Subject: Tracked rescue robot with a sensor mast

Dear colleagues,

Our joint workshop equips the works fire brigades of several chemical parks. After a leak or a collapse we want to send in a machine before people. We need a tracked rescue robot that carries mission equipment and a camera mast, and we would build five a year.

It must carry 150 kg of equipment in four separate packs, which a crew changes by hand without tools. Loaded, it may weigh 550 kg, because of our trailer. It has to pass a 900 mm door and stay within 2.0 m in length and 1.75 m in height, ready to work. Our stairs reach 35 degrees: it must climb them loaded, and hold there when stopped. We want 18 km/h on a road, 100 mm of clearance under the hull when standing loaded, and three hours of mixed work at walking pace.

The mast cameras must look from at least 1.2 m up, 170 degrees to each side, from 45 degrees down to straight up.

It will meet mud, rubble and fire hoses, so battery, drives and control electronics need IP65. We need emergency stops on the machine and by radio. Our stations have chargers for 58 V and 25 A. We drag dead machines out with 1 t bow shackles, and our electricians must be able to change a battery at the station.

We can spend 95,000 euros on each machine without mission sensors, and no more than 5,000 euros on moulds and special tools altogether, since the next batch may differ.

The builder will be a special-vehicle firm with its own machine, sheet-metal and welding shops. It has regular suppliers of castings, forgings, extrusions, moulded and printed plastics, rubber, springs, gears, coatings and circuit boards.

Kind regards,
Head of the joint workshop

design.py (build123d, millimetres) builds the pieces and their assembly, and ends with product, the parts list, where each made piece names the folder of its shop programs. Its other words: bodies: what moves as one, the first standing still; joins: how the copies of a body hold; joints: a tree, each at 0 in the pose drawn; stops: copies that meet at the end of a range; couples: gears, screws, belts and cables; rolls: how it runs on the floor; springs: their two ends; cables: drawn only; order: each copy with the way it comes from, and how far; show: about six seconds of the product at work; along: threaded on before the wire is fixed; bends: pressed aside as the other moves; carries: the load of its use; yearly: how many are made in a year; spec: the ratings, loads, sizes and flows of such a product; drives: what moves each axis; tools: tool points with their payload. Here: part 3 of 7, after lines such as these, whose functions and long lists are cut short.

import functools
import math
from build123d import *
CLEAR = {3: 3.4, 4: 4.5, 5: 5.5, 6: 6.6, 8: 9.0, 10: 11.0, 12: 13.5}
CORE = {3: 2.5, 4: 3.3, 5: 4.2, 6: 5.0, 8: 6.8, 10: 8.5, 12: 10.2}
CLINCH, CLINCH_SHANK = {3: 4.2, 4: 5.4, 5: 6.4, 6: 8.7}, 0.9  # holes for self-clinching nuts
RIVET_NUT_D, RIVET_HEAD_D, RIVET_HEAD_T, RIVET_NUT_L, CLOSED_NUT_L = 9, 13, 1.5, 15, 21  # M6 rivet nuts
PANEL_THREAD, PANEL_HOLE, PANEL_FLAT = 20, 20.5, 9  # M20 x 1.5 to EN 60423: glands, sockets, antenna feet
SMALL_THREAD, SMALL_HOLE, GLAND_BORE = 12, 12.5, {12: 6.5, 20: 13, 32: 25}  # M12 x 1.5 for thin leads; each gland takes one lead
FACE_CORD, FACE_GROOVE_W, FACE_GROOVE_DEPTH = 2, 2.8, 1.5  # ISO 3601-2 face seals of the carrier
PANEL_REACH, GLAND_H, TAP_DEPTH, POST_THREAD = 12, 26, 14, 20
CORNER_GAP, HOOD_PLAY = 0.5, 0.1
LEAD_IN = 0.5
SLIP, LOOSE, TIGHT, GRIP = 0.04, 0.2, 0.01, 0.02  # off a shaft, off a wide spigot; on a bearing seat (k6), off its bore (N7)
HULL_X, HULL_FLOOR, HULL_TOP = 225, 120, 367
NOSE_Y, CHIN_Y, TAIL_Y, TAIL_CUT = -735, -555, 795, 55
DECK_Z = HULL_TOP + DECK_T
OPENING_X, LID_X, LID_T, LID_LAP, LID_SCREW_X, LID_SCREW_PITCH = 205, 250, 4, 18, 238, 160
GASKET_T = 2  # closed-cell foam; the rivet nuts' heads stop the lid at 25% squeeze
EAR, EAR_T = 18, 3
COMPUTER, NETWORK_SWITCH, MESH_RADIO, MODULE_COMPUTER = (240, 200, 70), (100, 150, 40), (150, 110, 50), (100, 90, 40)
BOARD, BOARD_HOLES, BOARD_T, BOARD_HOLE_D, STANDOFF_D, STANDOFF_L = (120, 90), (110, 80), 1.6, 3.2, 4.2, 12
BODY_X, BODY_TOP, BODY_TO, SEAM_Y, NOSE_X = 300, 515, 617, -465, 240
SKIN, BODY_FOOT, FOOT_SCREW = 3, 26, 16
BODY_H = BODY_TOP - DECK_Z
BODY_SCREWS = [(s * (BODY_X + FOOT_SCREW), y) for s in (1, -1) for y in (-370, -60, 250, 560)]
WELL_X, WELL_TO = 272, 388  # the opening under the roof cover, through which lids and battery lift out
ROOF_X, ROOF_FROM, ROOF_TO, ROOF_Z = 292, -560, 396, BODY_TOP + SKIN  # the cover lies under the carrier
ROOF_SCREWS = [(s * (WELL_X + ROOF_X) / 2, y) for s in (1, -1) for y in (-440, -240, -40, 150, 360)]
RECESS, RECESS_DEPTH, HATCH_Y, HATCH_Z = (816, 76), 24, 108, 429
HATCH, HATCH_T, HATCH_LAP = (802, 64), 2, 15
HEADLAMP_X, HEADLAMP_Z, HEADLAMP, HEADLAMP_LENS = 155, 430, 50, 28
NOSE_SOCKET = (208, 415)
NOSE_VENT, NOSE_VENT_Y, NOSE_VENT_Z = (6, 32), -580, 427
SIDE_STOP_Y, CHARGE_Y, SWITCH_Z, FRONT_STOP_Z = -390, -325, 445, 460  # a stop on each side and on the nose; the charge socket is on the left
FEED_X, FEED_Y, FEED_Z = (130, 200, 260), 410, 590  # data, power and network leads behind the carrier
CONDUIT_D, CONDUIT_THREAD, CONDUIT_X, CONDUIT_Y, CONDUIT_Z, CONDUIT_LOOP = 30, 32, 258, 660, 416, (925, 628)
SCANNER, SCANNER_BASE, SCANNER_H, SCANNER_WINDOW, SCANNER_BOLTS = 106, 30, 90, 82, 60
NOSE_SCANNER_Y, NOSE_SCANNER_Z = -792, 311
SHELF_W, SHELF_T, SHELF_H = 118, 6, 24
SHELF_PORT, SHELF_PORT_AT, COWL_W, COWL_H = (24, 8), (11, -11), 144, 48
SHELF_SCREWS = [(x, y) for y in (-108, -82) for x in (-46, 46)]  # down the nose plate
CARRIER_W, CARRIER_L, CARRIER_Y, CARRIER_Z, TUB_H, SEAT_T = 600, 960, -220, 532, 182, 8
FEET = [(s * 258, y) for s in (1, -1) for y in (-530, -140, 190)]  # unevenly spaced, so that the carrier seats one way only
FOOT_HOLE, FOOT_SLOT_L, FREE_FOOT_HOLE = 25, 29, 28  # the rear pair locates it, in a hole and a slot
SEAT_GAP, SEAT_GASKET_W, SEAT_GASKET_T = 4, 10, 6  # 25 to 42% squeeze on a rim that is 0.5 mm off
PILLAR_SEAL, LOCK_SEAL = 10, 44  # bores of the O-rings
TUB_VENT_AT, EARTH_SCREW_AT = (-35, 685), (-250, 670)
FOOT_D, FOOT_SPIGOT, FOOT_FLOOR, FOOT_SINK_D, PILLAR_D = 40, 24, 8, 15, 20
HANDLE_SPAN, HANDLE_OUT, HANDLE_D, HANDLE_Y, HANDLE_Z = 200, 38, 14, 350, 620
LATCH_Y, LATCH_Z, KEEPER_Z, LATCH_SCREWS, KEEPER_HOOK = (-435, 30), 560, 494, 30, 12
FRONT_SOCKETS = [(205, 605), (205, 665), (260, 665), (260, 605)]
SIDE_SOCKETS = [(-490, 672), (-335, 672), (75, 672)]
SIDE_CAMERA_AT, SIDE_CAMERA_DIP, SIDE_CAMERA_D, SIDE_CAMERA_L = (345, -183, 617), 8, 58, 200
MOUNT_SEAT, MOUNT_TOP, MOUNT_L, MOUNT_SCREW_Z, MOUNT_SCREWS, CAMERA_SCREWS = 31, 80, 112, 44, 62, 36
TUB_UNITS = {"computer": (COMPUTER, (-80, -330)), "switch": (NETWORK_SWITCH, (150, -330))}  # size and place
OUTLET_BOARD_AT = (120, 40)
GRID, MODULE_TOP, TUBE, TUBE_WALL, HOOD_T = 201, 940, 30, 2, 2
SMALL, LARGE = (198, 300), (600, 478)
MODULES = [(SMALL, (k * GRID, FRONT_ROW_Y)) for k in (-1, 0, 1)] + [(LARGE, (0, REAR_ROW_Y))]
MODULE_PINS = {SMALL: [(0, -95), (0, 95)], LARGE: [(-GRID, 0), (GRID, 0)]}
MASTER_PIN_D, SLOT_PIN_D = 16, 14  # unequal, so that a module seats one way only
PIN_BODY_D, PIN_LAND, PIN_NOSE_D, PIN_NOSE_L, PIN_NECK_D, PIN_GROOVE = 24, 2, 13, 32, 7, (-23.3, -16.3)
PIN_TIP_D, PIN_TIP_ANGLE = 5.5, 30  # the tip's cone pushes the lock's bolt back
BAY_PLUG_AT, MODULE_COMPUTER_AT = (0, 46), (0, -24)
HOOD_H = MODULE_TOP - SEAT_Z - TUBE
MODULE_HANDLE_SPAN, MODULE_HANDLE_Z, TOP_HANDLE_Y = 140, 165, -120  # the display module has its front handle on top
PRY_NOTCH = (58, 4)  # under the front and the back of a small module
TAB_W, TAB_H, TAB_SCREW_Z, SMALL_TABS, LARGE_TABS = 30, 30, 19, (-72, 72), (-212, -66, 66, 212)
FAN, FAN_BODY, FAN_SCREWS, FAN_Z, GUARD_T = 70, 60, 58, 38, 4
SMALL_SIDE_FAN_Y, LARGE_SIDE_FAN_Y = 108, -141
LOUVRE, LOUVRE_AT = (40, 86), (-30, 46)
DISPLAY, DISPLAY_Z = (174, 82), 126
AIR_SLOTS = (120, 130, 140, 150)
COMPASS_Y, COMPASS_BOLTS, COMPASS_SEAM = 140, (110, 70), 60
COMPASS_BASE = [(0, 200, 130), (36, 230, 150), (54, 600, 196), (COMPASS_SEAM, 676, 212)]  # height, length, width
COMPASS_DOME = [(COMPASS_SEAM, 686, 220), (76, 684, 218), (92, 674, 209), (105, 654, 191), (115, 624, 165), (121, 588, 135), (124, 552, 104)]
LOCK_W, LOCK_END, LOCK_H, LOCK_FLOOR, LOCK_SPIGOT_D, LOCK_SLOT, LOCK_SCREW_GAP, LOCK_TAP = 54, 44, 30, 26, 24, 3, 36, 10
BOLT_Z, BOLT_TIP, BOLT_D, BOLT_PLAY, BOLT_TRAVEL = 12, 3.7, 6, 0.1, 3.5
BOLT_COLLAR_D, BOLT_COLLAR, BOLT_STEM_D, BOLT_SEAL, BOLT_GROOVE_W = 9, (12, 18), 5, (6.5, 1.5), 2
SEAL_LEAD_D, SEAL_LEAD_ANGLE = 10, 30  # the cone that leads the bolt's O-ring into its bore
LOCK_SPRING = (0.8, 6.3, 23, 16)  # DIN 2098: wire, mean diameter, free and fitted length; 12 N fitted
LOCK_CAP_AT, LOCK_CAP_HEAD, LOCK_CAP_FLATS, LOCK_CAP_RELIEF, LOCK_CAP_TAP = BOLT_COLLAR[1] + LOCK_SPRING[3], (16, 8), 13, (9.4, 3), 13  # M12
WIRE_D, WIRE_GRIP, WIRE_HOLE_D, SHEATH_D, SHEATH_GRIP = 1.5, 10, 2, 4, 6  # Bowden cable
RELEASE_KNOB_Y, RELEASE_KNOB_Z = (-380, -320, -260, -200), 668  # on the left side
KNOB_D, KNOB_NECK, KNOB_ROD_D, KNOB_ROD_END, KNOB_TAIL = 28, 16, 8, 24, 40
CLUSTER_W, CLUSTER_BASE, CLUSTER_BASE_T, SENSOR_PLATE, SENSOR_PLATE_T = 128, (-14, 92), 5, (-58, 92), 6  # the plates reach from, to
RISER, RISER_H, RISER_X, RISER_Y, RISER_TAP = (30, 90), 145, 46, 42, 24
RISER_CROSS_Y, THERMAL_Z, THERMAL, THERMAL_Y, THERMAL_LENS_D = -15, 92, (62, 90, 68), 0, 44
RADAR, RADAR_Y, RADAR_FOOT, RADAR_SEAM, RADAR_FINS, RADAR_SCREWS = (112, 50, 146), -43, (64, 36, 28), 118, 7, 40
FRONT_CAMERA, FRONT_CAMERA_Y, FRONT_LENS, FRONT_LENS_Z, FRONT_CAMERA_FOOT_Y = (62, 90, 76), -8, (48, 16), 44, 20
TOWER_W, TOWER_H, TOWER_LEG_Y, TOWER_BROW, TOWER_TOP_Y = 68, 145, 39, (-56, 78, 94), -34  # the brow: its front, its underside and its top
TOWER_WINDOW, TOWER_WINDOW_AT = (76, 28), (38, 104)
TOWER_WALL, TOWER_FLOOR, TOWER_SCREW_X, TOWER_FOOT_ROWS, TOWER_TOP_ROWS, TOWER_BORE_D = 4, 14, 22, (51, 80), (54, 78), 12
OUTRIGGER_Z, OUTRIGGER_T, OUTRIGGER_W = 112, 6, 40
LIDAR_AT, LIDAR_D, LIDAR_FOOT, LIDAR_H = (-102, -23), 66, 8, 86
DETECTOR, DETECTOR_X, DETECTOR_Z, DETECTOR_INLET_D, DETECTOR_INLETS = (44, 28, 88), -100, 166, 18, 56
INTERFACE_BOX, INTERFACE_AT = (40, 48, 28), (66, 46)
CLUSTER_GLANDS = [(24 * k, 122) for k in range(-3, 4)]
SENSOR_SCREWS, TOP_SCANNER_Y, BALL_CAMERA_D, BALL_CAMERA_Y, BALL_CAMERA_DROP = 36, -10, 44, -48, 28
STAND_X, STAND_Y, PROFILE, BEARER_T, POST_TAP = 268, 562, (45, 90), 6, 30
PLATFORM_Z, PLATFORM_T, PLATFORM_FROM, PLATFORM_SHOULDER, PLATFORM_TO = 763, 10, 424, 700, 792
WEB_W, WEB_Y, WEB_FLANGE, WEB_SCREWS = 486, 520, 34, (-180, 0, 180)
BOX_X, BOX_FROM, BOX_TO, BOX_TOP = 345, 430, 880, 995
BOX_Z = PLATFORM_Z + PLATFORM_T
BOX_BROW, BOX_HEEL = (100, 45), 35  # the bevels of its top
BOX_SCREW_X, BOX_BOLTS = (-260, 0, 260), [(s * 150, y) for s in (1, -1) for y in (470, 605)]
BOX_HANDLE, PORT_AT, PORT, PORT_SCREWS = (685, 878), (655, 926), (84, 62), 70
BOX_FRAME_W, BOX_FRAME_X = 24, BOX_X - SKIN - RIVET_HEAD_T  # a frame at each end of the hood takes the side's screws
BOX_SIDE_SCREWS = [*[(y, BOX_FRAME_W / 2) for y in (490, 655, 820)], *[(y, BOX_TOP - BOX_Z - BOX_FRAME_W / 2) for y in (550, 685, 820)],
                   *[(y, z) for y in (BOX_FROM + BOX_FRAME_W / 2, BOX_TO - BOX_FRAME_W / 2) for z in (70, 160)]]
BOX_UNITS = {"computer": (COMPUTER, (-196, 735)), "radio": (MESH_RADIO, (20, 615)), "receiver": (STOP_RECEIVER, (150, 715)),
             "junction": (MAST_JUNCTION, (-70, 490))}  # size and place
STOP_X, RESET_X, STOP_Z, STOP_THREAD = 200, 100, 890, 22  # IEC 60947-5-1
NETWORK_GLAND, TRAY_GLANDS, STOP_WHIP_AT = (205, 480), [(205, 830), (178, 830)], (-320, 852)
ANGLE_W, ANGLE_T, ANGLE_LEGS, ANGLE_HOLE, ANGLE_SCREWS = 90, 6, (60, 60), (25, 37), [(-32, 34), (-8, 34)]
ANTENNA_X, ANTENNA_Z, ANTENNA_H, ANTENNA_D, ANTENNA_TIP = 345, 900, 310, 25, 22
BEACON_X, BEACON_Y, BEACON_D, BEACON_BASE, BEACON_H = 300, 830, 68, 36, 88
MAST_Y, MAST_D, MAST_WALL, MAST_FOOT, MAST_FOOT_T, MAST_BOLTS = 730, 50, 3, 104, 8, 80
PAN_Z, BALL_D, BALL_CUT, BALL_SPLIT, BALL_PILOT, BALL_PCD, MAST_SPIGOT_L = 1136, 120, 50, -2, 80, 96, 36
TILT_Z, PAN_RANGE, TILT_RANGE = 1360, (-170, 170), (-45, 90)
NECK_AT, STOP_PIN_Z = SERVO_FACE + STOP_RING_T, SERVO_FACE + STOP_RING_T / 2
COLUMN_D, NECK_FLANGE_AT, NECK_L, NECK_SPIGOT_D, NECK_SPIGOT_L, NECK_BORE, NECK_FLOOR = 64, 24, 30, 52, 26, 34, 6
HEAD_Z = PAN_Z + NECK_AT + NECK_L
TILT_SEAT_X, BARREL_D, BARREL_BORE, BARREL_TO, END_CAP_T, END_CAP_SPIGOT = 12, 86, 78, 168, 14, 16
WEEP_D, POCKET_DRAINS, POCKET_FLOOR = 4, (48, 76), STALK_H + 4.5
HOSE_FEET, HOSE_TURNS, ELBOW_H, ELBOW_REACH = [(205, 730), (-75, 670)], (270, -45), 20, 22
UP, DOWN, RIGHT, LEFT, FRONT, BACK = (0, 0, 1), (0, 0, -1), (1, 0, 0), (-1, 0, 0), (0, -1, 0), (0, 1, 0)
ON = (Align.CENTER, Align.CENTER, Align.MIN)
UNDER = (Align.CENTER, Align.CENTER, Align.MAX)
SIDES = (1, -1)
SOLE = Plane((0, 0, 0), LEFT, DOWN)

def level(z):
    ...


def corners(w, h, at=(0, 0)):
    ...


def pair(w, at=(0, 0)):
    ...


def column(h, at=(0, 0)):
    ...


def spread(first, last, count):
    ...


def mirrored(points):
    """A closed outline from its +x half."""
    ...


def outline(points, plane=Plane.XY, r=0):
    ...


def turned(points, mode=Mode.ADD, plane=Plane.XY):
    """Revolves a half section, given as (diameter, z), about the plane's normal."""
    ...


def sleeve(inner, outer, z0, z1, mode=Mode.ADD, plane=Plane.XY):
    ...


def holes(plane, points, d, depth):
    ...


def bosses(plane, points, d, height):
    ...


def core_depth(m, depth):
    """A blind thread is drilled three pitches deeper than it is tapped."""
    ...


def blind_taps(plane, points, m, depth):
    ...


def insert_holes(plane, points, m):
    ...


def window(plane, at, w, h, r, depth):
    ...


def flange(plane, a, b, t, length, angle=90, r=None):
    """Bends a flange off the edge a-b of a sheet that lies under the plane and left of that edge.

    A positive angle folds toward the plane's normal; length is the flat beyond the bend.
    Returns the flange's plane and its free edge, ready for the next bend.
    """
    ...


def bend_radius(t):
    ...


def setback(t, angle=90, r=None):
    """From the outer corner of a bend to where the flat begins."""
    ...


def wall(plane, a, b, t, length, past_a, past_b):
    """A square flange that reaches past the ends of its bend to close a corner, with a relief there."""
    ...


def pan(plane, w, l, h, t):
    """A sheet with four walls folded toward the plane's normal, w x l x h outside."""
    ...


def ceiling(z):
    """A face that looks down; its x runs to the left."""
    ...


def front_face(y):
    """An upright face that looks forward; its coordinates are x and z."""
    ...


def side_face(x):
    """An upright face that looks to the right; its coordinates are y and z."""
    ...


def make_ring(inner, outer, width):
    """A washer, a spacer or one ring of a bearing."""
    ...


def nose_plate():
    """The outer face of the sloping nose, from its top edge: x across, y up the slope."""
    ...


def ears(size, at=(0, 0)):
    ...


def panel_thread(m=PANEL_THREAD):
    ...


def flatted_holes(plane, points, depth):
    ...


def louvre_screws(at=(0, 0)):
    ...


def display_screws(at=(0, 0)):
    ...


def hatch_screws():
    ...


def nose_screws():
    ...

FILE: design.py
def stand_bolts():
    return [(s * STAND_X, STAND_Y + j * PROFILE[0] / 2) for s in SIDES for j in SIDES]


def footed_wall(top, a, b, past_a, past_b):
    """A side of the upper body, with a flange turned out onto the deck."""
    side = wall(top, a, b, SKIN, BODY_H - 2 * setback(SKIN), past_a, past_b)
    flange(*side, SKIN, BODY_FOOT - bend_radius(SKIN), -90)

def make_body_shell():
    back, top = setback(SKIN), ceiling(BODY_H - SKIN)
    x, rear = BODY_X - back, BODY_TO - back
    with BuildPart() as shell:
        extrude(outline(mirrored([(x, SEAM_Y), (x, rear)]), top), -SKIN)
        footed_wall(top, (x, SEAM_Y), (x, rear), 0, back)
        footed_wall(top, (-x, rear), (-x, SEAM_Y), back, 0)
        wall(top, (x, rear), (-x, rear), SKIN, BODY_H - back - RIVET_HEAD_T - LID_T - 1.5, *[back - SKIN - CORNER_GAP] * 2)
        through = side_face(BODY_X)
        window(through, (HATCH_Y, HATCH_Z - DECK_Z), *RECESS, 3, 2 * BODY_X)
        holes(through, [p for y in LATCH_Y for p in pair(LATCH_SCREWS, (y, KEEPER_Z - DECK_Z))], CLINCH[4], 2 * BODY_X)
        holes(through, [(SIDE_STOP_Y, SWITCH_Z - DECK_Z)], STOP_THREAD + 0.5, 2 * BODY_X)
        holes(side_face(SKIN - BODY_X), [(CHARGE_Y, SWITCH_Z - DECK_Z)], PANEL_HOLE, SKIN)
        holes(front_face(BODY_TO - SKIN), [(CONDUIT_X, CONDUIT_Z - DECK_Z)], CONDUIT_THREAD + 0.5, SKIN)
        window(level(BODY_H), (0, SEAM_Y), 2 * WELL_X, 2 * (WELL_TO - SEAM_Y), 10, SKIN)
        holes(level(BODY_H), [(x, FEED_Y) for x in FEED_X[:2]], PANEL_HOLE, SKIN)
        holes(level(BODY_H), stand_bolts(), CLEAR[12], SKIN)
        holes(level(SKIN), BODY_SCREWS, CLEAR[6], SKIN)
        holes(level(BODY_H), web_screws(-1) + ROOF_SCREWS, CLINCH[5], SKIN)
    return shell.part


def make_roof_cover():
    """Closes the service well and seats the carrier; its front follows the nose."""
    top, taper = level(SKIN), (BODY_X - NOSE_X) * (SEAM_Y - ROOF_FROM) / (SEAM_Y - NOSE_Y)
    with BuildPart() as cover:
        extrude(outline(mirrored([(ROOF_X - taper, ROOF_FROM), (ROOF_X, SEAM_Y), (ROOF_X, ROOF_TO)]), r=8), SKIN)
        holes(top, FEET[::3] + FEET[1::3], FREE_FOOT_HOLE, SKIN)
        holes(top, [FEET[2]], FOOT_HOLE, SKIN)
        with BuildSketch(top), Locations(FEET[5]):
            SlotOverall(FOOT_SLOT_L, FOOT_HOLE)
        extrude(amount=-SKIN, mode=Mode.SUBTRACT)
        holes(top, ROOF_SCREWS, CLEAR[5], SKIN)
    return cover.part


def make_nose_cover():
    back, top, flare = setback(SKIN), ceiling(BODY_H - SKIN), math.atan2(BODY_X - NOSE_X, SEAM_Y - NOSE_Y)
    front, rear = [(NOSE_X + (y - NOSE_Y) * math.tan(flare) - back / math.cos(flare), y) for y in (NOSE_Y + back, SEAM_Y - 1)]
    plan = mirrored([front, rear])
    with BuildPart() as nose:
        extrude(outline(plan, top), -SKIN)
        footed_wall(top, plan[0], plan[1], 2, 0)
        footed_wall(top, plan[2], plan[3], 0, 2)
        wall(top, plan[3], plan[0], SKIN, BODY_H - back, *[NOSE_X - front[0]] * 2)
        holes(front_face(NOSE_Y), [*pair(2 * HEADLAMP_X, (0, HEADLAMP_Z - DECK_Z)), (NOSE_SOCKET[0], NOSE_SOCKET[1] - DECK_Z)], PANEL_HOLE, SKIN)
        holes(front_face(NOSE_Y), [(0, FRONT_STOP_Z - DECK_Z)], STOP_THREAD + 0.5, SKIN)
        holes(level(BODY_H), FEET[::3], FREE_FOOT_HOLE, SKIN)
        holes(level(SKIN), nose_screws(), CLEAR[6], SKIN)
        for s in SIDES:
            vent = (s * (NOSE_X + (NOSE_VENT_Y - NOSE_Y) * math.tan(flare)), NOSE_VENT_Y, NOSE_VENT_Z - DECK_Z)
            window(Plane(vent, UP, (s * math.cos(flare), -math.sin(flare), 0)), (0, 0), *NOSE_VENT[::-1], 2, SKIN)
    return nose.part


def make_side_recess():
    """A trough behind the long opening in each side of the body; the hatch lies on its floor, at z = 0."""
    with BuildPart() as recess:
        pan(Plane.XY, *[size + 2 * HATCH_T for size in RECESS], RECESS_DEPTH - SKIN + HATCH_T, HATCH_T)
        window(Plane.XY, (0, 0), *[size - 2 * HATCH_LAP for size in HATCH], 8, HATCH_T)
        holes(Plane.XY, hatch_screws(), CLINCH[4], HATCH_T)
    return recess.part


def make_side_hatch():
    with BuildPart() as hatch:
        with BuildSketch():
            RectangleRounded(*HATCH, 5)
        extrude(amount=HATCH_T)
        holes(level(HATCH_T), hatch_screws(), CLEAR[4], HATCH_T)
    return hatch.part


def scanner_slope():
    """The nose plate, from the middle of the scanner's sole."""
    return Plane(nose_plate().origin + (0, -NOSE_SCANNER_Y, HULL_FLOOR - NOSE_SCANNER_Z), RIGHT, nose_plate().z_dir)


def make_scanner_cowl():
    """Keeps mud out of the wedge behind the nose scanner."""
    back = (Align.CENTER, Align.MIN, Align.MIN)
    with BuildPart() as cowl:
        with Locations((0, SCANNER / 2 + CORNER_GAP)):
            Box(COWL_W, SCANNER, COWL_H, align=back)
            with Locations((0, SKIN, SKIN)):
                Box(COWL_W - 2 * SKIN, SCANNER, COWL_H - 2 * SKIN, align=back, mode=Mode.SUBTRACT)
        split(bisect_by=scanner_slope().offset(CORNER_GAP))
    return cowl.part


def make_nose_shelf():
    """Drawn about the middle of the scanner's sole; its back lies on the nose plate."""
    slope = scanner_slope()
    front, heel = -SHELF_W / 2, slope.from_local_coords((0, SHELF_SCREWS[0][1] - 16, 0))
    with BuildPart(mode=Mode.PRIVATE) as hollow:
        extrude(outline(mirrored([(SHELF_W / 2 - 4, front + 4), (SHELF_W / 2 - 4, 2 * heel.Y)]), level(-SHELF_T), r=16), 2 * heel.Z)
        split(bisect_by=slope.offset(SHELF_T))
    with BuildPart() as shelf:
        extrude(outline(mirrored([(SHELF_W / 2, front), (SHELF_W / 2, 2 * heel.Y)]), r=20), 2 * heel.Z)
        extrude(outline([(front, 0), (heel.Y, 0), (heel.Y, heel.Z), (heel.Y - 10, heel.Z - 4), (heel.Y - 60, -SHELF_H), (front, -SHELF_H)],
                        side_face(0)), SHELF_W, both=True, mode=Mode.INTERSECT)
        split(bisect_by=slope)
        add(hollow.part, mode=Mode.SUBTRACT)
        holes(slope.offset(SHELF_T), SHELF_SCREWS, CLEAR[5], SHELF_T)
        holes(level(0), corners(SCANNER_BOLTS, SCANNER_BOLTS), CLEAR[5], SHELF_T)
        window(side_face(SHELF_W / 2), SHELF_PORT_AT, *SHELF_PORT, 3, SHELF_W)
    return shelf.part


# ---------------------------------------------------------------- carrier

SIDE_CAMERA = Pos(SIDE_CAMERA_AT) * Rot(SIDE_CAMERA_DIP, 0, 0)
MOUNT_WALL = CARRIER_W / 2 - SIDE_CAMERA_AT[0]


def up_wall(points):
    return [(u, z - CARRIER_Z) for u, z in points]


def make_carrier_tub():
    """Floor and both sides; x and y as on the robot, z from its underside."""
    floor, right, back = level(SKIN), side_face(CARRIER_W / 2), setback(SKIN)
    plan = corners(CARRIER_W - 2 * back, CARRIER_L - 2 * SKIN, (0, CARRIER_Y))
    mount = [(SIDE_CAMERA * Pos(0, y, z)).position for y, z in pair(MOUNT_SCREWS, (0, MOUNT_SCREW_Z))]
    with BuildPart() as tub:
        extrude(outline(plan), SKIN)
        for a, b in ((plan[1], plan[2]), (plan[3], plan[0])):
            flange(floor, a, b, SKIN, TUB_H - SEAT_GAP - back)
        holes(right, up_wall([p for s in SIDES for p in pair(HANDLE_SPAN, (CARRIER_Y + s * HANDLE_Y, HANDLE_Z))]), CLEAR[6], CARRIER_W)
        holes(right, up_wall([p for y in LATCH_Y for p in pair(LATCH_SCREWS, (y, LATCH_Z))]), CLINCH[4], CARRIER_W)
        holes(right, up_wall(SIDE_SOCKETS), PANEL_HOLE, SKIN)
        holes(side_face(SKIN - CARRIER_W / 2), up_wall([(y, RELEASE_KNOB_Z) for y in RELEASE_KNOB_Y]), PANEL_HOLE, SKIN)
        holes(right, up_wall([(p.Y, p.Z) for p in mount]), CLINCH[5], SKIN)
        holes(right, up_wall([TUB_VENT_AT]), SMALL_HOLE, SKIN)
        holes(floor, FEET, CLEAR[8], SKIN)
        holes(floor, [p for unit in TUB_UNITS.values() for p in ears(*unit)], CLINCH[5], SKIN)
        holes(floor, corners(*BOARD_HOLES, OUTLET_BOARD_AT), STANDOFF_D, SKIN)
    return tub.part


def carrier_end(sockets):
    """Closes one end of the tub. Drawn flat: x across the robot, y up."""
    with BuildSketch() as plate:
        Rectangle(CARRIER_W, TUB_H - SEAT_GAP, align=(Align.CENTER, Align.MIN))
        fillet(plate.vertices().group_by(Axis.Y)[0], setback(SKIN))
    extrude(plate.sketch, SKIN)
    holes(level(SKIN), up_wall(sockets), PANEL_HOLE, SKIN)


def make_carrier_front():
    with BuildPart() as front:
        carrier_end(FRONT_SOCKETS)
        holes(level(SKIN), up_wall([EARTH_SCREW_AT]), CLINCH[5], SKIN)
    return front.part


def make_carrier_back():
    with BuildPart() as back:
        carrier_end([(x, FEED_Z) for x in FEED_X])
    return back.part


def make_carrier_foot():
    """Hangs from z = 0; its cone finds the hole in the roof cover."""
    sole = ROOF_Z - CARRIER_Z
    with BuildPart() as foot:
        turned([(CLEAR[8], 0), (FOOT_D, 0), (FOOT_D, sole), (FOOT_SPIGOT, sole), (FOOT_SPIGOT, sole - 4), (FOOT_SPIGOT - 5, sole - 9),
                (FOOT_SINK_D, sole - 9), (FOOT_SINK_D, -FOOT_FLOOR), (CLEAR[8], -FOOT_FLOOR)])
    return foot.part


def tapped_post(d, length, m, seal=0):
    with BuildPart() as post:
        Cylinder(d / 2, length, align=ON)
        chamfer(post.edges().filter_by(GeomType.CIRCLE), LEAD_IN)
        for face in (level(length), SOLE):
            blind_taps(face, [(0, 0)], m, POST_THREAD)
            if seal:
                holes(face, [(0, 0)], seal + 2 * FACE_CORD, FACE_GROOVE_DEPTH)
    return post.part


def make_carrier_pillar():
    """An O-ring at each end seals the screw's hole in seat and floor."""
    return tapped_post(PILLAR_D, TUB_H - SKIN, 8, PILLAR_SEAL)


BAY_PINS = [(x + u, y + v) for size, (x, y) in MODULES for u, v in MODULE_PINS[size]]
BAY_TURNS = [turn for turn in (0, 180, 180, 270) for _ in SIDES]  # the way that each bolt draws back, square to the line of its bay's pins
LOCK_SCREWS = [p for at, turn in zip(BAY_PINS, BAY_TURNS) for p in (pair if turn % 180 else column)(LOCK_SCREW_GAP, at)]


def make_module_seat():
    """The carrier's top plate."""
    top = level(SEAT_T)
    with BuildPart() as seat:
        extrude(outline(corners(CARRIER_W, CARRIER_L, (0, CARRIER_Y)), r=3), SEAT_T)
        holes(top, FEET, CLEAR[8], SEAT_T)
        holes(top, BAY_PINS, LOCK_SPIGOT_D + LOOSE, SEAT_T)
        holes(top, LOCK_SCREWS, CLEAR[5], SEAT_T)
        flatted_holes(top, [(x + BAY_PLUG_AT[0], y + BAY_PLUG_AT[1]) for _, (x, y) in MODULES], SEAT_T)
    return seat.part


def make_seat_gasket():
    with BuildPart() as gasket:
        Box(CARRIER_W, CARRIER_L, SEAT_GASKET_T, align=ON)
        window(level(SEAT_GASKET_T), (0, 0), CARRIER_W - 2 * SEAT_GASKET_W, CARRIER_L - 2 * SEAT_GASKET_W, 3, SEAT_GASKET_T)
    return gasket.part


SEAL_LEAD_AT = math.ceil(core_depth(12, LOCK_CAP_TAP))
SEAL_LEAD_TIP = SEAL_LEAD_AT + SEAL_LEAD_D / 2 / math.tan(math.radians(SEAL_LEAD_ANGLE))


def lock_block(d, slot=0):
    """Hangs under the seat. The pin's bore and both threads are blind, and one O-ring encloses all three holes in the seat."""
    end, bolt = side_face(LOCK_END), [(0, BOLT_Z)]
    with BuildPart() as block:
        with BuildSketch(), Locations((LOCK_END, 0)):
            RectangleRounded(LOCK_END + LOCK_W / 2, LOCK_W, 12, align=(Align.MAX, Align.CENTER))
        extrude(amount=LOCK_H)
        Cylinder(LOCK_SPIGOT_D / 2, SEAT_T, align=UNDER)
        sleeve(LOCK_SEAL, LOCK_SEAL + 2 * FACE_GROOVE_W, 0, FACE_GROOVE_DEPTH, Mode.SUBTRACT)
        with BuildSketch(level(-SEAT_T)):
            if slot:
                SlotCenterToCenter(slot, d, rotation=90)
            else:
                Circle(d / 2)
        extrude(amount=SEAT_T + LOCK_FLOOR, mode=Mode.SUBTRACT)
        blind_taps(SOLE, column(LOCK_SCREW_GAP), 5, LOCK_TAP)
        holes(end, bolt, BOLT_D, LOCK_END)
        holes(end, bolt, BOLT_COLLAR_D, LOCK_END - BOLT_COLLAR[0])
        blind_taps(end, bolt, 12, LOCK_CAP_TAP)
        turned([(0, 0), (SEAL_LEAD_D, 0), (SEAL_LEAD_D, -SEAL_LEAD_AT), (0, -SEAL_LEAD_TIP)], Mode.SUBTRACT, Plane((LOCK_END, 0, BOLT_Z), BACK, RIGHT))
    return block.part


def make_round_lock():
    return lock_block(MASTER_PIN_D)


def make_slotted_lock():
    return lock_block(SLOT_PIN_D, LOCK_SLOT)


BOLT_END, BOLT_SEAL_AT = LOCK_CAP_AT - BOLT_TRAVEL, sum(BOLT_COLLAR) / 2


def make_lock_bolt():
    """Its nose stands in the pin's groove and its collar on the block's shoulder; the release wire is swaged into its stem. z counts from the pin's axis."""
    nose, collar, (front, rear), c = BOLT_D - BOLT_PLAY, BOLT_COLLAR_D - BOLT_PLAY, BOLT_COLLAR, LEAD_IN
    with BuildPart() as bolt:
        turned([(0, BOLT_TIP), (nose - 2 * c, BOLT_TIP), (nose, BOLT_TIP + c), (nose, front), (collar, front), (collar, rear), (BOLT_STEM_D, rear),
                (BOLT_STEM_D, BOLT_END - c), (BOLT_STEM_D - 2 * c, BOLT_END), (0, BOLT_END)])
        sleeve(BOLT_SEAL[0], BOLT_COLLAR_D, BOLT_SEAL_AT - BOLT_GROOVE_W / 2, BOLT_SEAL_AT + BOLT_GROOVE_W / 2, Mode.SUBTRACT)
        holes(level(BOLT_END), [(0, 0)], WIRE_D, WIRE_GRIP)
    return bolt.part


def make_lock_spring():
    wire, mean, _, fitted = LOCK_SPRING
    return make_ring(mean - wire, mean + wire, fitted)


def make_lock_cap():
    """Backs the spring, stops the bolt and seats the cable's sheath; its head lies on z = 0."""
    (head, height), (relief, width), tip = LOCK_CAP_HEAD, LOCK_CAP_RELIEF, LOCK_CAP_AT - LOCK_END
    with BuildPart() as cap:
        turned([(WIRE_HOLE_D, tip), (10, tip), (12, tip + 1), (12, 0), (head, 0), (head, height), (WIRE_HOLE_D, height)])
        sleeve(relief, 12, -width, 0, Mode.SUBTRACT)
        holes(level(height), [(0, 0)], SHEATH_D, SHEATH_GRIP)
        Box(2 * head, LOCK_CAP_FLATS, 2 * head, mode=Mode.INTERSECT)
    return cap.part


def make_release_bush():
    """The fixed part of a release knob; both sheaths end in its tail."""
    with BuildPart() as bush:
        turned([(0, -KNOB_TAIL), (16, -KNOB_TAIL), (16, 0), (30, 0), (30, 5), (18, 6), (18, KNOB_NECK), (0, KNOB_NECK)])
        panel_thread()
        Hole((KNOB_ROD_D + LOOSE) / 2)
        holes(ceiling(-KNOB_TAIL), [(0, 0)], 2 * SHEATH_D + 2, SHEATH_GRIP)
    return bush.part


def make_release_knob():
    top = KNOB_NECK + 14
    with BuildPart() as knob:
        turned([(0, -KNOB_ROD_END), (KNOB_ROD_D, -KNOB_ROD_END), (KNOB_ROD_D, KNOB_NECK), (16, KNOB_NECK), (16, top - 8), (KNOB_D, top - 6),
                (KNOB_D, top - 1), (KNOB_D - 2, top), (0, top)])
    return knob.part


def make_side_camera():
    along = front_face(0)
    with BuildPart() as camera:
        turned([(0, -SIDE_CAMERA_L / 2), (SIDE_CAMERA_D - 22, -SIDE_CAMERA_L / 2), (SIDE_CAMERA_D, 16 - SIDE_CAMERA_L / 2),
                (SIDE_CAMERA_D, SIDE_CAMERA_L / 2 - 14), (0, SIDE_CAMERA_L / 2 - 14)], plane=along)
        Box(24, CAMERA_SCREWS + 24, MOUNT_SEAT, align=ON)
        holes(level(MOUNT_SEAT), column(CAMERA_SCREWS), 5, TAP_DEPTH)
        holes(side_face(SIDE_CAMERA_D / 2), [(SIDE_CAMERA_L / 4, 0)], 10, 3)  # sunk case screw
    return camera.part


def make_lens_hood(d, length):
    with BuildPart() as hood:
        turned([(0, 0), (d, 0), (d, length), (d - 6, length), (d / 2, length - 8), (0, length - 6)])
    return hood.part


def make_camera_mount():
    """Drawn about the camera's axis."""
    with BuildPart() as mount:
        loft([outline(mirrored([(half, MOUNT_SEAT), (half, top)]), side_face(x), r=5)
              for x, half, top in ((MOUNT_WALL, MOUNT_L / 2, MOUNT_TOP), (22, MOUNT_L / 2 - 16, MOUNT_SEAT + 22))], ruled=True)
        holes(level(MOUNT_TOP), column(CAMERA_SCREWS), CLEAR[5], MOUNT_TOP)
        holes(level(MOUNT_TOP), column(CAMERA_SCREWS), 11, MOUNT_TOP - MOUNT_SEAT - SHELF_T)
        holes(side_face(-MOUNT_WALL), pair(MOUNT_SCREWS, (0, MOUNT_SCREW_Z)), CLEAR[5], -2 * MOUNT_WALL)
        holes(side_face(-MOUNT_WALL), pair(MOUNT_SCREWS, (0, MOUNT_SCREW_Z)), 11, -2 * MOUNT_WALL - 10)
    return mount.part


# ---------------------------------------------------------------- modules

def frame_tube(length):
    with BuildPart() as tube:
        with BuildSketch():
            Rectangle(TUBE, TUBE)
            Rectangle(TUBE - 2 * TUBE_WALL, TUBE - 2 * TUBE_WALL, mode=Mode.SUBTRACT)
        extrude(amount=length / 2, both=True)
    return tube.part


def make_small_runner():
    return frame_tube(SMALL[1])


def make_small_crossbar():
    tube, (w, depth) = frame_tube(SMALL[0] - 2 * TUBE), PRY_NOTCH
    with BuildPart() as bar:
        add(tube)
        with Locations((TUBE / 2, 0)):
            Box(2 * depth, TUBE, w, mode=Mode.SUBTRACT)
    return bar.part


def make_large_runner():
    return frame_tube(LARGE[1])


def make_large_crossbar():
    return frame_tube(LARGE[0] - 2 * TUBE)


def module_tray(size, across, between, tabs, turn):
    """A floor with tabs for the hood's screws at two opposite edges."""
    floor, edge = Plane((0, 0, SKIN)).rotated((0, 0, turn)), between / 2 - HOOD_T - HOOD_PLAY - setback(SKIN)
    with BuildPart() as tray:
        extrude(outline(corners(across - 2 * HOOD_T - 2, 2 * edge), floor, r=2), -SKIN)
        for s in SIDES:
            for x in tabs:
                tab = flange(floor, (x + s * TAB_W / 2, s * edge), (x - s * TAB_W / 2, s * edge), SKIN, TAB_H - setback(SKIN))[0]
                holes(tab, [(0, TAB_SCREW_Z - setback(SKIN))], CLINCH[4], SKIN)
        holes(level(SKIN), MODULE_PINS[size], CLEAR[6], SKIN)
        flatted_holes(level(SKIN), [BAY_PLUG_AT], SKIN)
        holes(level(SKIN), ears(MODULE_COMPUTER, MODULE_COMPUTER_AT), CLINCH[5], SKIN)
    return tray.part


def make_small_tray():
    return module_tray(SMALL, *SMALL, SMALL_TABS, 0)


def make_large_tray():
    return module_tray(LARGE, *LARGE[::-1], LARGE_TABS, 90)


def module_pin(d):
    """Only a short land fits the lock; the nose is relieved, so that a module lifted askew comes free."""
    land, cone = d - SLIP, (PIN_NOSE_D - PIN_TIP_D) / 2 / math.tan(math.radians(PIN_TIP_ANGLE))
    with BuildPart() as pin:
        turned([(0, -PIN_NOSE_L), (PIN_TIP_D, -PIN_NOSE_L), (PIN_NOSE_D, cone - PIN_NOSE_L), (PIN_NOSE_D, -3 * PIN_LAND), (land, -PIN_LAND), (land, 0),
                (PIN_BODY_D, 0), (PIN_BODY_D, TUBE), (0, TUBE)])
        sleeve(PIN_NECK_D, PIN_NOSE_D, *PIN_GROOVE, Mode.SUBTRACT)
        blind_taps(level(TUBE), [(0, 0)], 6, TAP_DEPTH)
    return pin.part


def make_module_pin():
    return module_pin(SLOT_PIN_D)


def make_master_pin():
    return module_pin(MASTER_PIN_D)


def fan_hole(plane, at):
    holes(plane, [at], FAN_BODY + 1, HOOD_T)
    holes(plane, corners(FAN_SCREWS, FAN_SCREWS, at), CLINCH[3], HOOD_T)


def small_hood():
    """Front, top and back of a small module; the back has air slots."""
    top, x, y = ceiling(HOOD_H - HOOD_T), SMALL[0] / 2 - HOOD_T, SMALL[1] / 2 - setback(HOOD_T)
    extrude(outline(corners(2 * x, 2 * y), top), -HOOD_T)
    for s in SIDES:
        flange(top, (s * x, s * y), (-s * x, s * y), HOOD_T, HOOD_H - setback(HOOD_T))
    holes(front_face(-SMALL[1] / 2), [(x, TAB_SCREW_Z) for x in SMALL_TABS], CLEAR[4], SMALL[1])
    holes(front_face(SMALL[1] / 2 - HOOD_T), pair(MODULE_HANDLE_SPAN, (0, MODULE_HANDLE_Z)), CLEAR[6], HOOD_T)
    for z in AIR_SLOTS:
        window(front_face(SMALL[1] / 2 - HOOD_T), (0, z), FAN, 4, 1, HOOD_T)


def make_radio_hood():
    with BuildPart() as hood:
        small_hood()
        fan_hole(front_face(-SMALL[1] / 2), (0, FAN_Z))
        holes(level(HOOD_H), [(0, 0)], CLEAR[8], HOOD_T)
        holes(front_face(-SMALL[1] / 2), pair(MODULE_HANDLE_SPAN, (0, MODULE_HANDLE_Z)), CLEAR[6], HOOD_T)
    return hood.part


def make_fan_blank():
    """Closes the fan's place in the radio module."""
    with BuildPart() as blank:
        extrude(outline(corners(FAN, FAN), r=3), HOOD_T)
        holes(level(HOOD_T), corners(FAN_SCREWS, FAN_SCREWS), CLEAR[3], HOOD_T)
    return blank.part


def riser_screws():
    return corners(2 * RISER_X, RISER[1] - RISER[0], (0, RISER_Y))


def make_sensor_hood():
    with BuildPart() as hood:
        small_hood()
        fan_hole(front_face(-SMALL[1] / 2), (0, FAN_Z))
        holes(front_face(-SMALL[1] / 2), pair(MODULE_HANDLE_SPAN, (0, MODULE_HANDLE_Z)), CLEAR[6], HOOD_T)
        holes(level(HOOD_H), riser_screws(), CLEAR[8], HOOD_T)
        holes(level(HOOD_H), pair(RADAR_SCREWS, (0, RADAR_Y)), CLEAR[5], HOOD_T)
        holes(level(HOOD_H), CLUSTER_GLANDS, SMALL_HOLE, HOOD_T)
    return hood.part


def make_display_hood():
    front = front_face(-SMALL[1] / 2)
    with BuildPart() as hood:
        small_hood()
        fan_hole(front, (0, FAN_Z))
        window(front, (0, DISPLAY_Z), DISPLAY[0] - 25, DISPLAY[1] - 19, 3, HOOD_T)
        holes(front, display_screws((0, DISPLAY_Z)), CLINCH[3], HOOD_T)
        holes(level(HOOD_H), pair(MODULE_HANDLE_SPAN, (0, TOP_HANDLE_Y)), CLEAR[6], HOOD_T)
    return hood.part


def make_hood_side(fan=False):
    with BuildPart() as side:
        with BuildSketch() as plate:
            Rectangle(SMALL[1], HOOD_H, align=(Align.CENTER, Align.MIN))
            fillet(plate.vertices().group_by(Axis.Y)[-1], setback(HOOD_T))
        extrude(amount=HOOD_T)
        if fan:
            fan_hole(level(HOOD_T), (SMALL_SIDE_FAN_Y, FAN_Z))
    return side.part


def make_fan_side():
    return make_hood_side(fan=True)


def make_large_hood():
    right = side_face(LARGE[0] / 2)
    with BuildPart() as hood:
        pan(ceiling(HOOD_H - HOOD_T), *LARGE, HOOD_H, HOOD_T)
        holes(right, [(y, TAB_SCREW_Z) for y in LARGE_TABS], CLEAR[4], LARGE[0])
        holes(right, pair(MODULE_HANDLE_SPAN, (0, MODULE_HANDLE_Z)), CLEAR[6], LARGE[0])
        fan_hole(right, (LARGE_SIDE_FAN_Y, FAN_Z))
        window(right, LOUVRE_AT, LOUVRE[0] - 12, LOUVRE[1] - 26, 3, HOOD_T)
        holes(right, louvre_screws(LOUVRE_AT), CLINCH[3], HOOD_T)
        holes(level(HOOD_H), corners(*COMPASS_BOLTS, (0, COMPASS_Y)), CLEAR[6], HOOD_T)
        holes(level(HOOD_H), [(0, COMPASS_Y)], PANEL_HOLE, HOOD_T)
    return hood.part


def oval_loft(rows, ruled):
    loft([outline(corners(length, width), level(z), r=0.48 * width) for z, length, width in rows], ruled=ruled)


def make_compass_base():
    with BuildPart() as base:
        oval_loft(COMPASS_BASE, True)
        holes(SOLE, corners(*COMPASS_BOLTS), 6, TAP_DEPTH)
    return base.part


def make_compass_radome():
    with BuildPart() as radome:
        oval_loft(COMPASS_DOME, False)
    return radome.part


# ---------------------------------------------------------------- instrument cluster

CAMERA_FOOT = column(SENSOR_SCREWS, (0, FRONT_CAMERA_Y + FRONT_CAMERA_FOOT_Y))
TOWER_FOOT, TOWER_TOP = ([p for y in rows for p in pair(2 * TOWER_SCREW_X, (0, y))] for rows in (TOWER_FOOT_ROWS, TOWER_TOP_ROWS))
THERMAL_SCREWS, OUTRIGGER_BACK = column(SENSOR_SCREWS, (RISER_Y + RISER_CROSS_Y - THERMAL_Y, 0)), LIDAR_AT[1] + OUTRIGGER_W / 2


def make_cluster_base():
    with BuildPart() as base:
        extrude(outline(mirrored([(CLUSTER_W / 2, y) for y in CLUSTER_BASE]), r=5), CLUSTER_BASE_T)
        holes(level(CLUSTER_BASE_T), riser_screws(), CLEAR[8], CLUSTER_BASE_T)
    return base.part


def make_cluster_riser():
    """Slotted profile 30 x 90, slot 8; the outer cores are tapped at each end, and two cross holes take a camera."""
    w, l = RISER
    slot, cells = mirrored([(4, 1), (4, -2), (8, -2), (8, -5), (4, -9)]), (-w, 0, w)
    mouths = [Pos(0, s * l / 2) * Rot(0, 0, 90 - 90 * s) for s in SIDES] + [Pos(s * w / 2, y) * Rot(0, 0, -90 * s) for s in SIDES for y in cells]
    with BuildPart() as riser:
        with BuildSketch():
            Rectangle(w, l)
            with Locations(*column(w)):
                Rectangle(w - 6, 10, mode=Mode.SUBTRACT)
            with Locations(*mouths):
                Polygon(*slot[::-1], align=None, mode=Mode.SUBTRACT)
            with Locations(*[(0, y) for y in cells]):
                Circle(CORE[8] / 2, mode=Mode.SUBTRACT)
        extrude(amount=RISER_H)
        for face in (level(RISER_H), SOLE):
            holes(face, column(l - w), 8, RISER_TAP)
        holes(side_face(w / 2), column(SENSOR_SCREWS, (RISER_CROSS_Y, THERMAL_Z - CLUSTER_BASE_T)), CLEAR[5], w)
    return riser.part


def make_sensor_plate():
    """Lies on the risers, roofs the radar, and carries the front camera and the tower."""
    with BuildPart() as plate:
        extrude(outline(mirrored([(CLUSTER_W / 2, y) for y in SENSOR_PLATE])), SENSOR_PLATE_T)
        fillet(plate.edges().filter_by(Axis.Z).group_by(Axis.Y)[0], 30)
        fillet(plate.edges().filter_by(Axis.Z).group_by(Axis.Y)[-1], 5)
        holes(level(SENSOR_PLATE_T), riser_screws(), CLEAR[8], SENSOR_PLATE_T)
        holes(level(SENSOR_PLATE_T), CAMERA_FOOT + TOWER_FOOT, CLEAR[5], SENSOR_PLATE_T)
    return plate.part


def tower_profile(wall=0, floor=0):
    """The tower from the side; with a wall and a floor, its hollow."""
    (front, under, brow), rear, top = TOWER_BROW, SENSOR_PLATE[1] - wall, TOWER_H - floor
    return outline([(TOWER_LEG_Y + wall, floor), (rear, floor), (rear, top), (TOWER_TOP_Y + wall, top), (front + wall, brow), (front + wall, under + wall),
                    (TOWER_LEG_Y + wall, under + wall)], side_face(0), r=3)

def make_camera_tower():
    """Stands behind the front camera and reaches over it to carry the scanner's shelf; an outrigger holds lidar and gas detector."""
    flank, arm, back, lugs = side_face(TOWER_W / 2), level(OUTRIGGER_Z), front_face(OUTRIGGER_BACK), column(INTERFACE_BOX[0] + EAR, INTERFACE_AT)
    niche, root, (inner, outer) = BALL_CAMERA_D + 4, -TOWER_W / 2, [DETECTOR_X + s * (DETECTOR[0] / 2 - 6) for s in SIDES]
    with BuildPart(mode=Mode.PRIVATE) as hollow:
        extrude(tower_profile(TOWER_WALL, TOWER_FLOOR), TOWER_W / 2 - TOWER_WALL, both=True)
        split(bisect_by=front_face(BALL_CAMERA_Y + niche / 2 + TOWER_WALL), keep=Keep.BOTTOM)
        window(flank, INTERFACE_AT, 16, INTERFACE_BOX[0] + 2 * EAR, 6, TOWER_FLOOR)
    with BuildPart() as tower:
        extrude(tower_profile(), TOWER_W / 2, both=True)
        extrude(outline([(x, LIDAR_AT[1] + s * OUTRIGGER_W / 2) for x, s in ((root, 1), (LIDAR_AT[0], 1), (LIDAR_AT[0], -1), (root, -1))], arm), OUTRIGGER_T)
        bosses(arm, [LIDAR_AT], LIDAR_D, OUTRIGGER_T)
        extrude(outline([(root, OUTRIGGER_Z), (root, TOWER_H - 3), (inner + 16, TOWER_H - 3), (inner, DETECTOR_Z + 30), (outer, DETECTOR_Z + 30),
                         (outer, OUTRIGGER_Z)], back), OUTRIGGER_T)
        add(hollow.part, mode=Mode.SUBTRACT)
        window(flank, TOWER_WINDOW_AT, *TOWER_WINDOW, 10, TOWER_W)
        holes(level(TOWER_H), [(0, BALL_CAMERA_Y)], niche, BALL_CAMERA_DROP + niche / 2)
        holes(front_face(TOWER_LEG_Y), [(0, FRONT_LENS_Z)], TOWER_BORE_D, SENSOR_PLATE[1])  # for the camera's lead
        holes(front_face(TOWER_FOOT_ROWS[1]), [(0, TOWER_FLOOR + 1)], WEEP_D, SENSOR_PLATE[1])
        holes(arm.offset(OUTRIGGER_T), pair(SENSOR_SCREWS, LIDAR_AT), CLEAR[5], OUTRIGGER_T)
        holes(back.offset(OUTRIGGER_T), column(SENSOR_SCREWS, (DETECTOR_X, DETECTOR_Z)), CLEAR[5], OUTRIGGER_T)
        for face, points in ((SOLE, TOWER_FOOT), (level(TOWER_H), TOWER_TOP), (flank, lugs)):
            insert_holes(face, points, 5)
    return tower.part


def make_top_shelf():
    front, rear, top = TOP_SCANNER_Y - SHELF_W / 2, TOWER_TOP_ROWS[1] + 10, level(SHELF_H)
    sunk, scanner = [*TOWER_TOP, (0, BALL_CAMERA_Y)], corners(SCANNER_BOLTS, SCANNER_BOLTS, (0, TOP_SCANNER_Y))
    with BuildPart() as shelf:
        extrude(outline(mirrored([(SHELF_W / 2, front), (SHELF_W / 2, front + SHELF_W), (TOWER_W / 2, rear)]), r=20), SHELF_H)
        chamfer(shelf.edges().group_by(Axis.Z)[0], 3)
        holes(top, sunk + scanner, CLEAR[5], SHELF_H)
        holes(top, sunk, 11, SHELF_H - SHELF_T)
        holes(level(SHELF_H - SHELF_T), scanner, 11, SHELF_H)
        window(top, (0, TOP_SCANNER_Y + 12), 36, 64, 8, SHELF_H)
    return shelf.part


def seam(plane, size, r, w=1.5):
    """A groove round a case of that section."""
    with BuildSketch(plane) as groove:
        Rectangle(*[side + 2 for side in size])
        RectangleRounded(*[side - 2 * w for side in size], r - w, mode=Mode.SUBTRACT)
    extrude(groove.sketch, w, both=True, mode=Mode.SUBTRACT)


def make_radar():
    """A domed radome on a narrow foot, with cooling fins at its back."""
    (w, l, h), foot = RADAR, RADAR_FOOT[2]
    with BuildPart() as radar:
        with BuildSketch(level(foot)) as plan:
            with BuildLine():
                dome = ThreePointArc((-w / 2, 0), (0, -l / 2), (w / 2, 0))
                Polyline(dome @ 1, (w / 2, l / 2), (-w / 2, l / 2), dome @ 0)
            make_face()
            fillet(plan.vertices(), 10)
        extrude(amount=RADAR_SEAM - foot)
        fillet(radar.edges().group_by(Axis.Z)[0], 8)
        extrude(offset(radar.faces().sort_by(Axis.Z)[-1], -3, mode=Mode.PRIVATE), h - RADAR_SEAM)
        extrude(outline(corners(*RADAR_FOOT[:2]), r=14), foot)
        with Locations((0, l / 2, (foot + RADAR_SEAM) / 2)), GridLocations(12, 0, RADAR_FINS + 1, 1):
            Box(5, 16, RADAR_SEAM - foot - 24, mode=Mode.SUBTRACT)
        holes(SOLE, pair(RADAR_SCREWS), 5, TAP_DEPTH)
    return radar.part


def make_front_camera():
    w, l, h = FRONT_CAMERA
    with BuildPart() as camera:
        extrude(outline(corners(w, h, (0, h / 2)), front_face(FRONT_CAMERA_Y), r=10), l / 2, both=True)
        chamfer(camera.edges().group_by(Axis.Y)[0], 3)
        for s in SIDES:
            seam(Plane((0, FRONT_CAMERA_Y + s * l / 3, h / 2), RIGHT, FRONT), (w, h), 10)
        holes(SOLE, CAMERA_FOOT, 5, TAP_DEPTH)
    return camera.part


def make_gas_detector():
    """Its back is at z = 0; a display lies between its two inlets."""
    w, t, h = DETECTOR
    with BuildPart() as detector:
        extrude(outline(corners(w, h), r=12), t)
        fillet(detector.edges().group_by(Axis.Z)[-1], 4)
        holes(level(t), column(DETECTOR_INLETS), DETECTOR_INLET_D, 8)
        window(level(t), (0, 0), w - 16, 22, 2, 1)
        holes(SOLE, column(SENSOR_SCREWS), 5, TAP_DEPTH)
    return detector.part


def make_thermal_camera():
    """A ribbed case, drawn about its middle and screwed on by its right side."""
    w, l, h = THERMAL
    with BuildPart() as camera:
        extrude(outline(corners(w, h), front_face(0), r=6), l / 2, both=True)
        sleeve(THERMAL_LENS_D - 8, THERMAL_LENS_D, 0, 5, plane=front_face(-l / 2))
        for y in spread(12 - l / 2, 12, 6):
            seam(front_face(y), (w, h), 6)
        holes(side_face(w / 2), THERMAL_SCREWS, 5, TAP_DEPTH)
    return camera.part


def make_lidar_foot():
    with BuildPart() as foot:
        Cylinder(LIDAR_D / 2, LIDAR_FOOT, align=ON)
        Cylinder(LIDAR_D / 2 - 8, TAP_DEPTH + 2, align=ON)
        holes(SOLE, pair(SENSOR_SCREWS), 5, TAP_DEPTH)
    return foot.part


def make_lidar_head():
    with BuildPart() as head:
        sleeve(0, LIDAR_D - 2, LIDAR_FOOT, LIDAR_H)
        fillet(head.edges().filter_by(GeomType.CIRCLE).sort_by(Axis.Z)[-1], 26)
        sleeve(0, LIDAR_D - 16, 0, TAP_DEPTH + 2, Mode.SUBTRACT)
    return head.part


def make_ball_camera():
    """Hangs by its stem, which ends at z = 0; the lens looks toward +y."""
    eye = Plane((0, BALL_CAMERA_D / 2 - 6, BALL_CAMERA_DROP), LEFT, BACK)
    with BuildPart() as camera:
        Cylinder(11, BALL_CAMERA_DROP, align=ON)
        with Locations((0, 0, BALL_CAMERA_DROP)):
            Sphere(BALL_CAMERA_D / 2)
        sleeve(14, 20, 0, 7, plane=eye)
        holes(SOLE, [(0, 0)], 5, TAP_DEPTH)
    return camera.part


# ---------------------------------------------------------------- rear stand and equipment box

def make_stand_post():
    """Slotted profile 45 x 90, slot 10; both cores are tapped at each end."""
    w, l = PROFILE
    slot = mirrored([(5, 1), (5, -5), (10, -5), (10, -8), (5, -13)])
    mouths = [Pos(0, s * l / 2) * Rot(0, 0, 90 - 90 * s) for s in SIDES] + [Pos(s * w / 2, j * w / 2) * Rot(0, 0, -90 * s) for s in SIDES for j in SIDES]
    with BuildPart() as post:
        with BuildSketch():
            Rectangle(w, l)
            Rectangle(w - 10, 16, mode=Mode.SUBTRACT)
            with Locations(*mouths):
                Polygon(*slot[::-1], align=None, mode=Mode.SUBTRACT)
            with Locations(*column(w)):
                Circle(CORE[12] / 2, mode=Mode.SUBTRACT)
        extrude(amount=PLATFORM_Z - BODY_TOP)
        for face in (level(PLATFORM_Z - BODY_TOP), SOLE):
            holes(face, column(w), 12, POST_TAP)
    return post.part


def make_stand_bearer():
    with BuildPart() as bearer:
        extrude(outline(corners(2 * STAND_X + PROFILE[0], PROFILE[1], (0, STAND_Y)), r=5), BEARER_T)
        holes(level(BEARER_T), stand_bolts(), CLEAR[12], BEARER_T)
    return bearer.part


def web_screws(way):
    """In the web's top flange (1), which points back, or its foot (-1), which points forward."""
    return [(x, WEB_Y + SKIN / 2 + way * (WEB_FLANGE - 12)) for x in WEB_SCREWS]


def make_stand_web():
    face, back, height = front_face(WEB_Y), setback(SKIN), PLATFORM_Z - BODY_TOP
    panel = mirrored([(WEB_W / 2, back), (WEB_W / 2, height - back)])
    with BuildPart() as web:
        extrude(outline(panel, face), -SKIN)
        flange(face, panel[3], panel[0], SKIN, WEB_FLANGE - back)
        flange(face, panel[1], panel[2], SKIN, WEB_FLANGE - back, -90)
        holes(level(SKIN), web_screws(-1), CLEAR[5], SKIN)
        holes(level(height), web_screws(1), CLINCH[5], SKIN)
    return web.part


def mast_bolts():
    return corners(MAST_BOLTS, MAST_BOLTS, (0, MAST_Y))


def make_platform():
    top = level(PLATFORM_T)
    with BuildPart() as platform:
        extrude(outline(mirrored([(BOX_X + 4, PLATFORM_FROM), (BOX_X + 4, PLATFORM_SHOULDER), (MAST_FOOT, PLATFORM_TO)]), r=8), PLATFORM_T)
        holes(top, stand_bolts(), CLEAR[12], PLATFORM_T)
        holes(top, web_screws(1), CLEAR[5], PLATFORM_T)
        holes(top, [p for unit in BOX_UNITS.values() for p in ears(*unit)], 12, PLATFORM_T)  # room for clinch nuts
        holes(top, BOX_BOLTS, 6, PLATFORM_T)
        holes(top, mast_bolts(), 8, PLATFORM_T)
        holes(top, [NETWORK_GLAND], PANEL_THREAD, PLATFORM_T)
        holes(top, [(CONDUIT_X, CONDUIT_Y)], CONDUIT_THREAD, PLATFORM_T)
    return platform.part


def make_box_tray():
    floor, x, inset = level(SKIN), BOX_FRAME_X - SKIN - 1, SKIN + HOOD_PLAY + setback(SKIN)
    plan = mirrored([(x, BOX_FROM + inset), (x, BOX_TO - inset)])
    with BuildPart() as tray:
        extrude(outline(plan), SKIN)
        flange(floor, plan[3], plan[0], SKIN, TAB_H - setback(SKIN))
        flange(floor, plan[1], plan[2], SKIN, TAB_H - setback(SKIN))
        holes(front_face(BOX_FROM), [(x, TAB_SCREW_Z) for x in BOX_SCREW_X], CLINCH[4], BOX_TO - BOX_FROM)
        holes(floor, stand_bolts() + web_screws(1) + [NETWORK_GLAND], PANEL_THREAD + 2, SKIN)
        holes(floor, [(CONDUIT_X, CONDUIT_Y)], CONDUIT_THREAD + 2, SKIN)
        holes(floor, TRAY_GLANDS, SMALL_HOLE, SKIN)
        holes(floor, [STOP_WHIP_AT], CLEAR[8], SKIN)
        holes(floor, BOX_BOLTS, CLEAR[6], SKIN)
        holes(floor, mast_bolts(), CLEAR[8], SKIN)
        holes(floor, [p for unit in BOX_UNITS.values() for p in ears(*unit)], CLINCH[5], SKIN)
        holes(floor, [(BEACON_X - v, BEACON_Y + u - ANGLE_HOLE[0]) for u, v in ANGLE_SCREWS], CLINCH[5], SKIN)
    return tray.part


def box_profile():
    height = BOX_TOP - BOX_Z
    return [(BOX_FROM, 0), (BOX_TO, 0), (BOX_TO, height - BOX_HEEL), (BOX_TO - BOX_HEEL, height), (BOX_FROM + BOX_BROW[0], height),
            (BOX_FROM, height - BOX_BROW[1])]


def make_box_hood():
    height, x = BOX_TOP - BOX_Z, BOX_FRAME_X - SKIN
    top, brow = ceiling(height - SKIN), math.degrees(math.atan2(BOX_BROW[1], BOX_BROW[0]))
    plan = mirrored([(x, BOX_FROM + BOX_BROW[0] + setback(SKIN, brow)), (x, BOX_TO - BOX_HEEL - setback(SKIN, 45))])
    rear = front_face(BOX_TO - SKIN)
    with BuildPart() as hood:
        extrude(outline(plan, top), -SKIN)
        for a, b, angle, (run, drop) in ((plan[3], plan[0], brow, BOX_BROW), (plan[1], plan[2], 45, (BOX_HEEL, BOX_HEEL))):
            bevel = flange(top, a, b, SKIN, math.hypot(run, drop) - setback(SKIN, angle) - setback(SKIN, 90 - angle), angle)
            flange(*bevel, SKIN, height - drop - setback(SKIN, 90 - angle), 90 - angle)
        holes(front_face(BOX_FROM), [(x, TAB_SCREW_Z) for x in BOX_SCREW_X], CLEAR[4], BOX_TO - BOX_FROM)
        holes(level(height), [(0, MAST_Y)], MAST_D + 8, SKIN)
        holes(level(height), HOSE_FEET, PANEL_HOLE, SKIN)
        holes(rear, [(x, STOP_Z - BOX_Z) for x in (STOP_X, RESET_X, -STOP_X)], STOP_THREAD + 0.5, SKIN)
        holes(rear, [(ANTENNA_X + u - ANGLE_HOLE[0], ANTENNA_Z - BOX_Z - v) for u, v in ANGLE_SCREWS], CLINCH[5], SKIN)
    return hood.part


def box_end(t, hole, opening=False):
    """Drawn flat: x along the robot, y up."""
    with BuildSketch() as plate:
        Polygon(*box_profile(), align=None)
        fillet(plate.vertices().filter_by(lambda v: v.Y > 0), setback(SKIN))
    extrude(plate.sketch, t)
    holes(level(t), BOX_SIDE_SCREWS, hole, t)
    if opening:
        with BuildSketch() as inside:
            Polygon(*box_profile(), align=None)
            offset(amount=-BOX_FRAME_W, kind=Kind.INTERSECTION)
            fillet(inside.vertices(), 6)
        extrude(inside.sketch, t, mode=Mode.SUBTRACT)


def make_box_frame():
    with BuildPart() as frame:
        box_end(SKIN, RIVET_NUT_D, opening=True)
    return frame.part


def make_box_gasket():
    with BuildPart() as gasket:
        box_end(GASKET_T, RIVET_HEAD_D + LOOSE, opening=True)
    return gasket.part


def make_box_side():
    """Unscrews for service, with hood and mast left in place."""
    face, port = level(SKIN), (PORT_AT[0], PORT_AT[1] - BOX_Z)
    with BuildPart() as side:
        box_end(SKIN, CLEAR[6])
        holes(face, pair(HANDLE_SPAN, (BOX_HANDLE[0], BOX_HANDLE[1] - BOX_Z)), CLEAR[6], SKIN)
        window(face, port, PORT[0] - 32, PORT[1] - 18, 5, SKIN)
        holes(face, pair(PORT_SCREWS, port), CLINCH[4], SKIN)
    return side.part


def make_port_cover():
    with BuildPart() as cover:
        with BuildSketch():
            RectangleRounded(*PORT, 5)
        extrude(amount=HATCH_T)
        holes(level(HATCH_T), pair(PORT_SCREWS), CLEAR[4], HATCH_T)
    return cover.part


def make_beacon_angle():
    with BuildPart() as angle:
        add(make_antenna_angle())
        mirror(about=Plane.YZ, mode=Mode.REPLACE)
    return angle.part


def make_antenna_angle():
    """Screwed down on z = 0, with the outer face of its upright leg at y = 0."""
    back = setback(ANGLE_T)
    with BuildPart() as angle:
        extrude(outline(mirrored([(ANGLE_W / 2, back), (ANGLE_W / 2, ANGLE_LEGS[0])])), ANGLE_T)
        flange(level(ANGLE_T), (-ANGLE_W / 2, back), (ANGLE_W / 2, back), ANGLE_T, ANGLE_LEGS[1] - back)
        holes(level(ANGLE_T), ANGLE_SCREWS, CLEAR[5], ANGLE_T)
        holes(front_face(0), [ANGLE_HOLE], PANEL_HOLE, ANGLE_T)
    return angle.part


# ---------------------------------------------------------------- mast

MAST_L = PAN_Z - BALL_CUT - BOX_Z - SKIN - MAST_FOOT_T
TILT_UP = TILT_Z - HEAD_Z
POD_FACE_X = TILT_SEAT_X - NECK_AT - NECK_L


def make_mast_foot():
    with BuildPart() as foot:
        with BuildSketch():
            RectangleRounded(MAST_FOOT, MAST_FOOT, 8)
        extrude(amount=MAST_FOOT_T)
        holes(level(MAST_FOOT_T), corners(MAST_BOLTS, MAST_BOLTS), CLEAR[8], MAST_FOOT_T)
    return foot.part
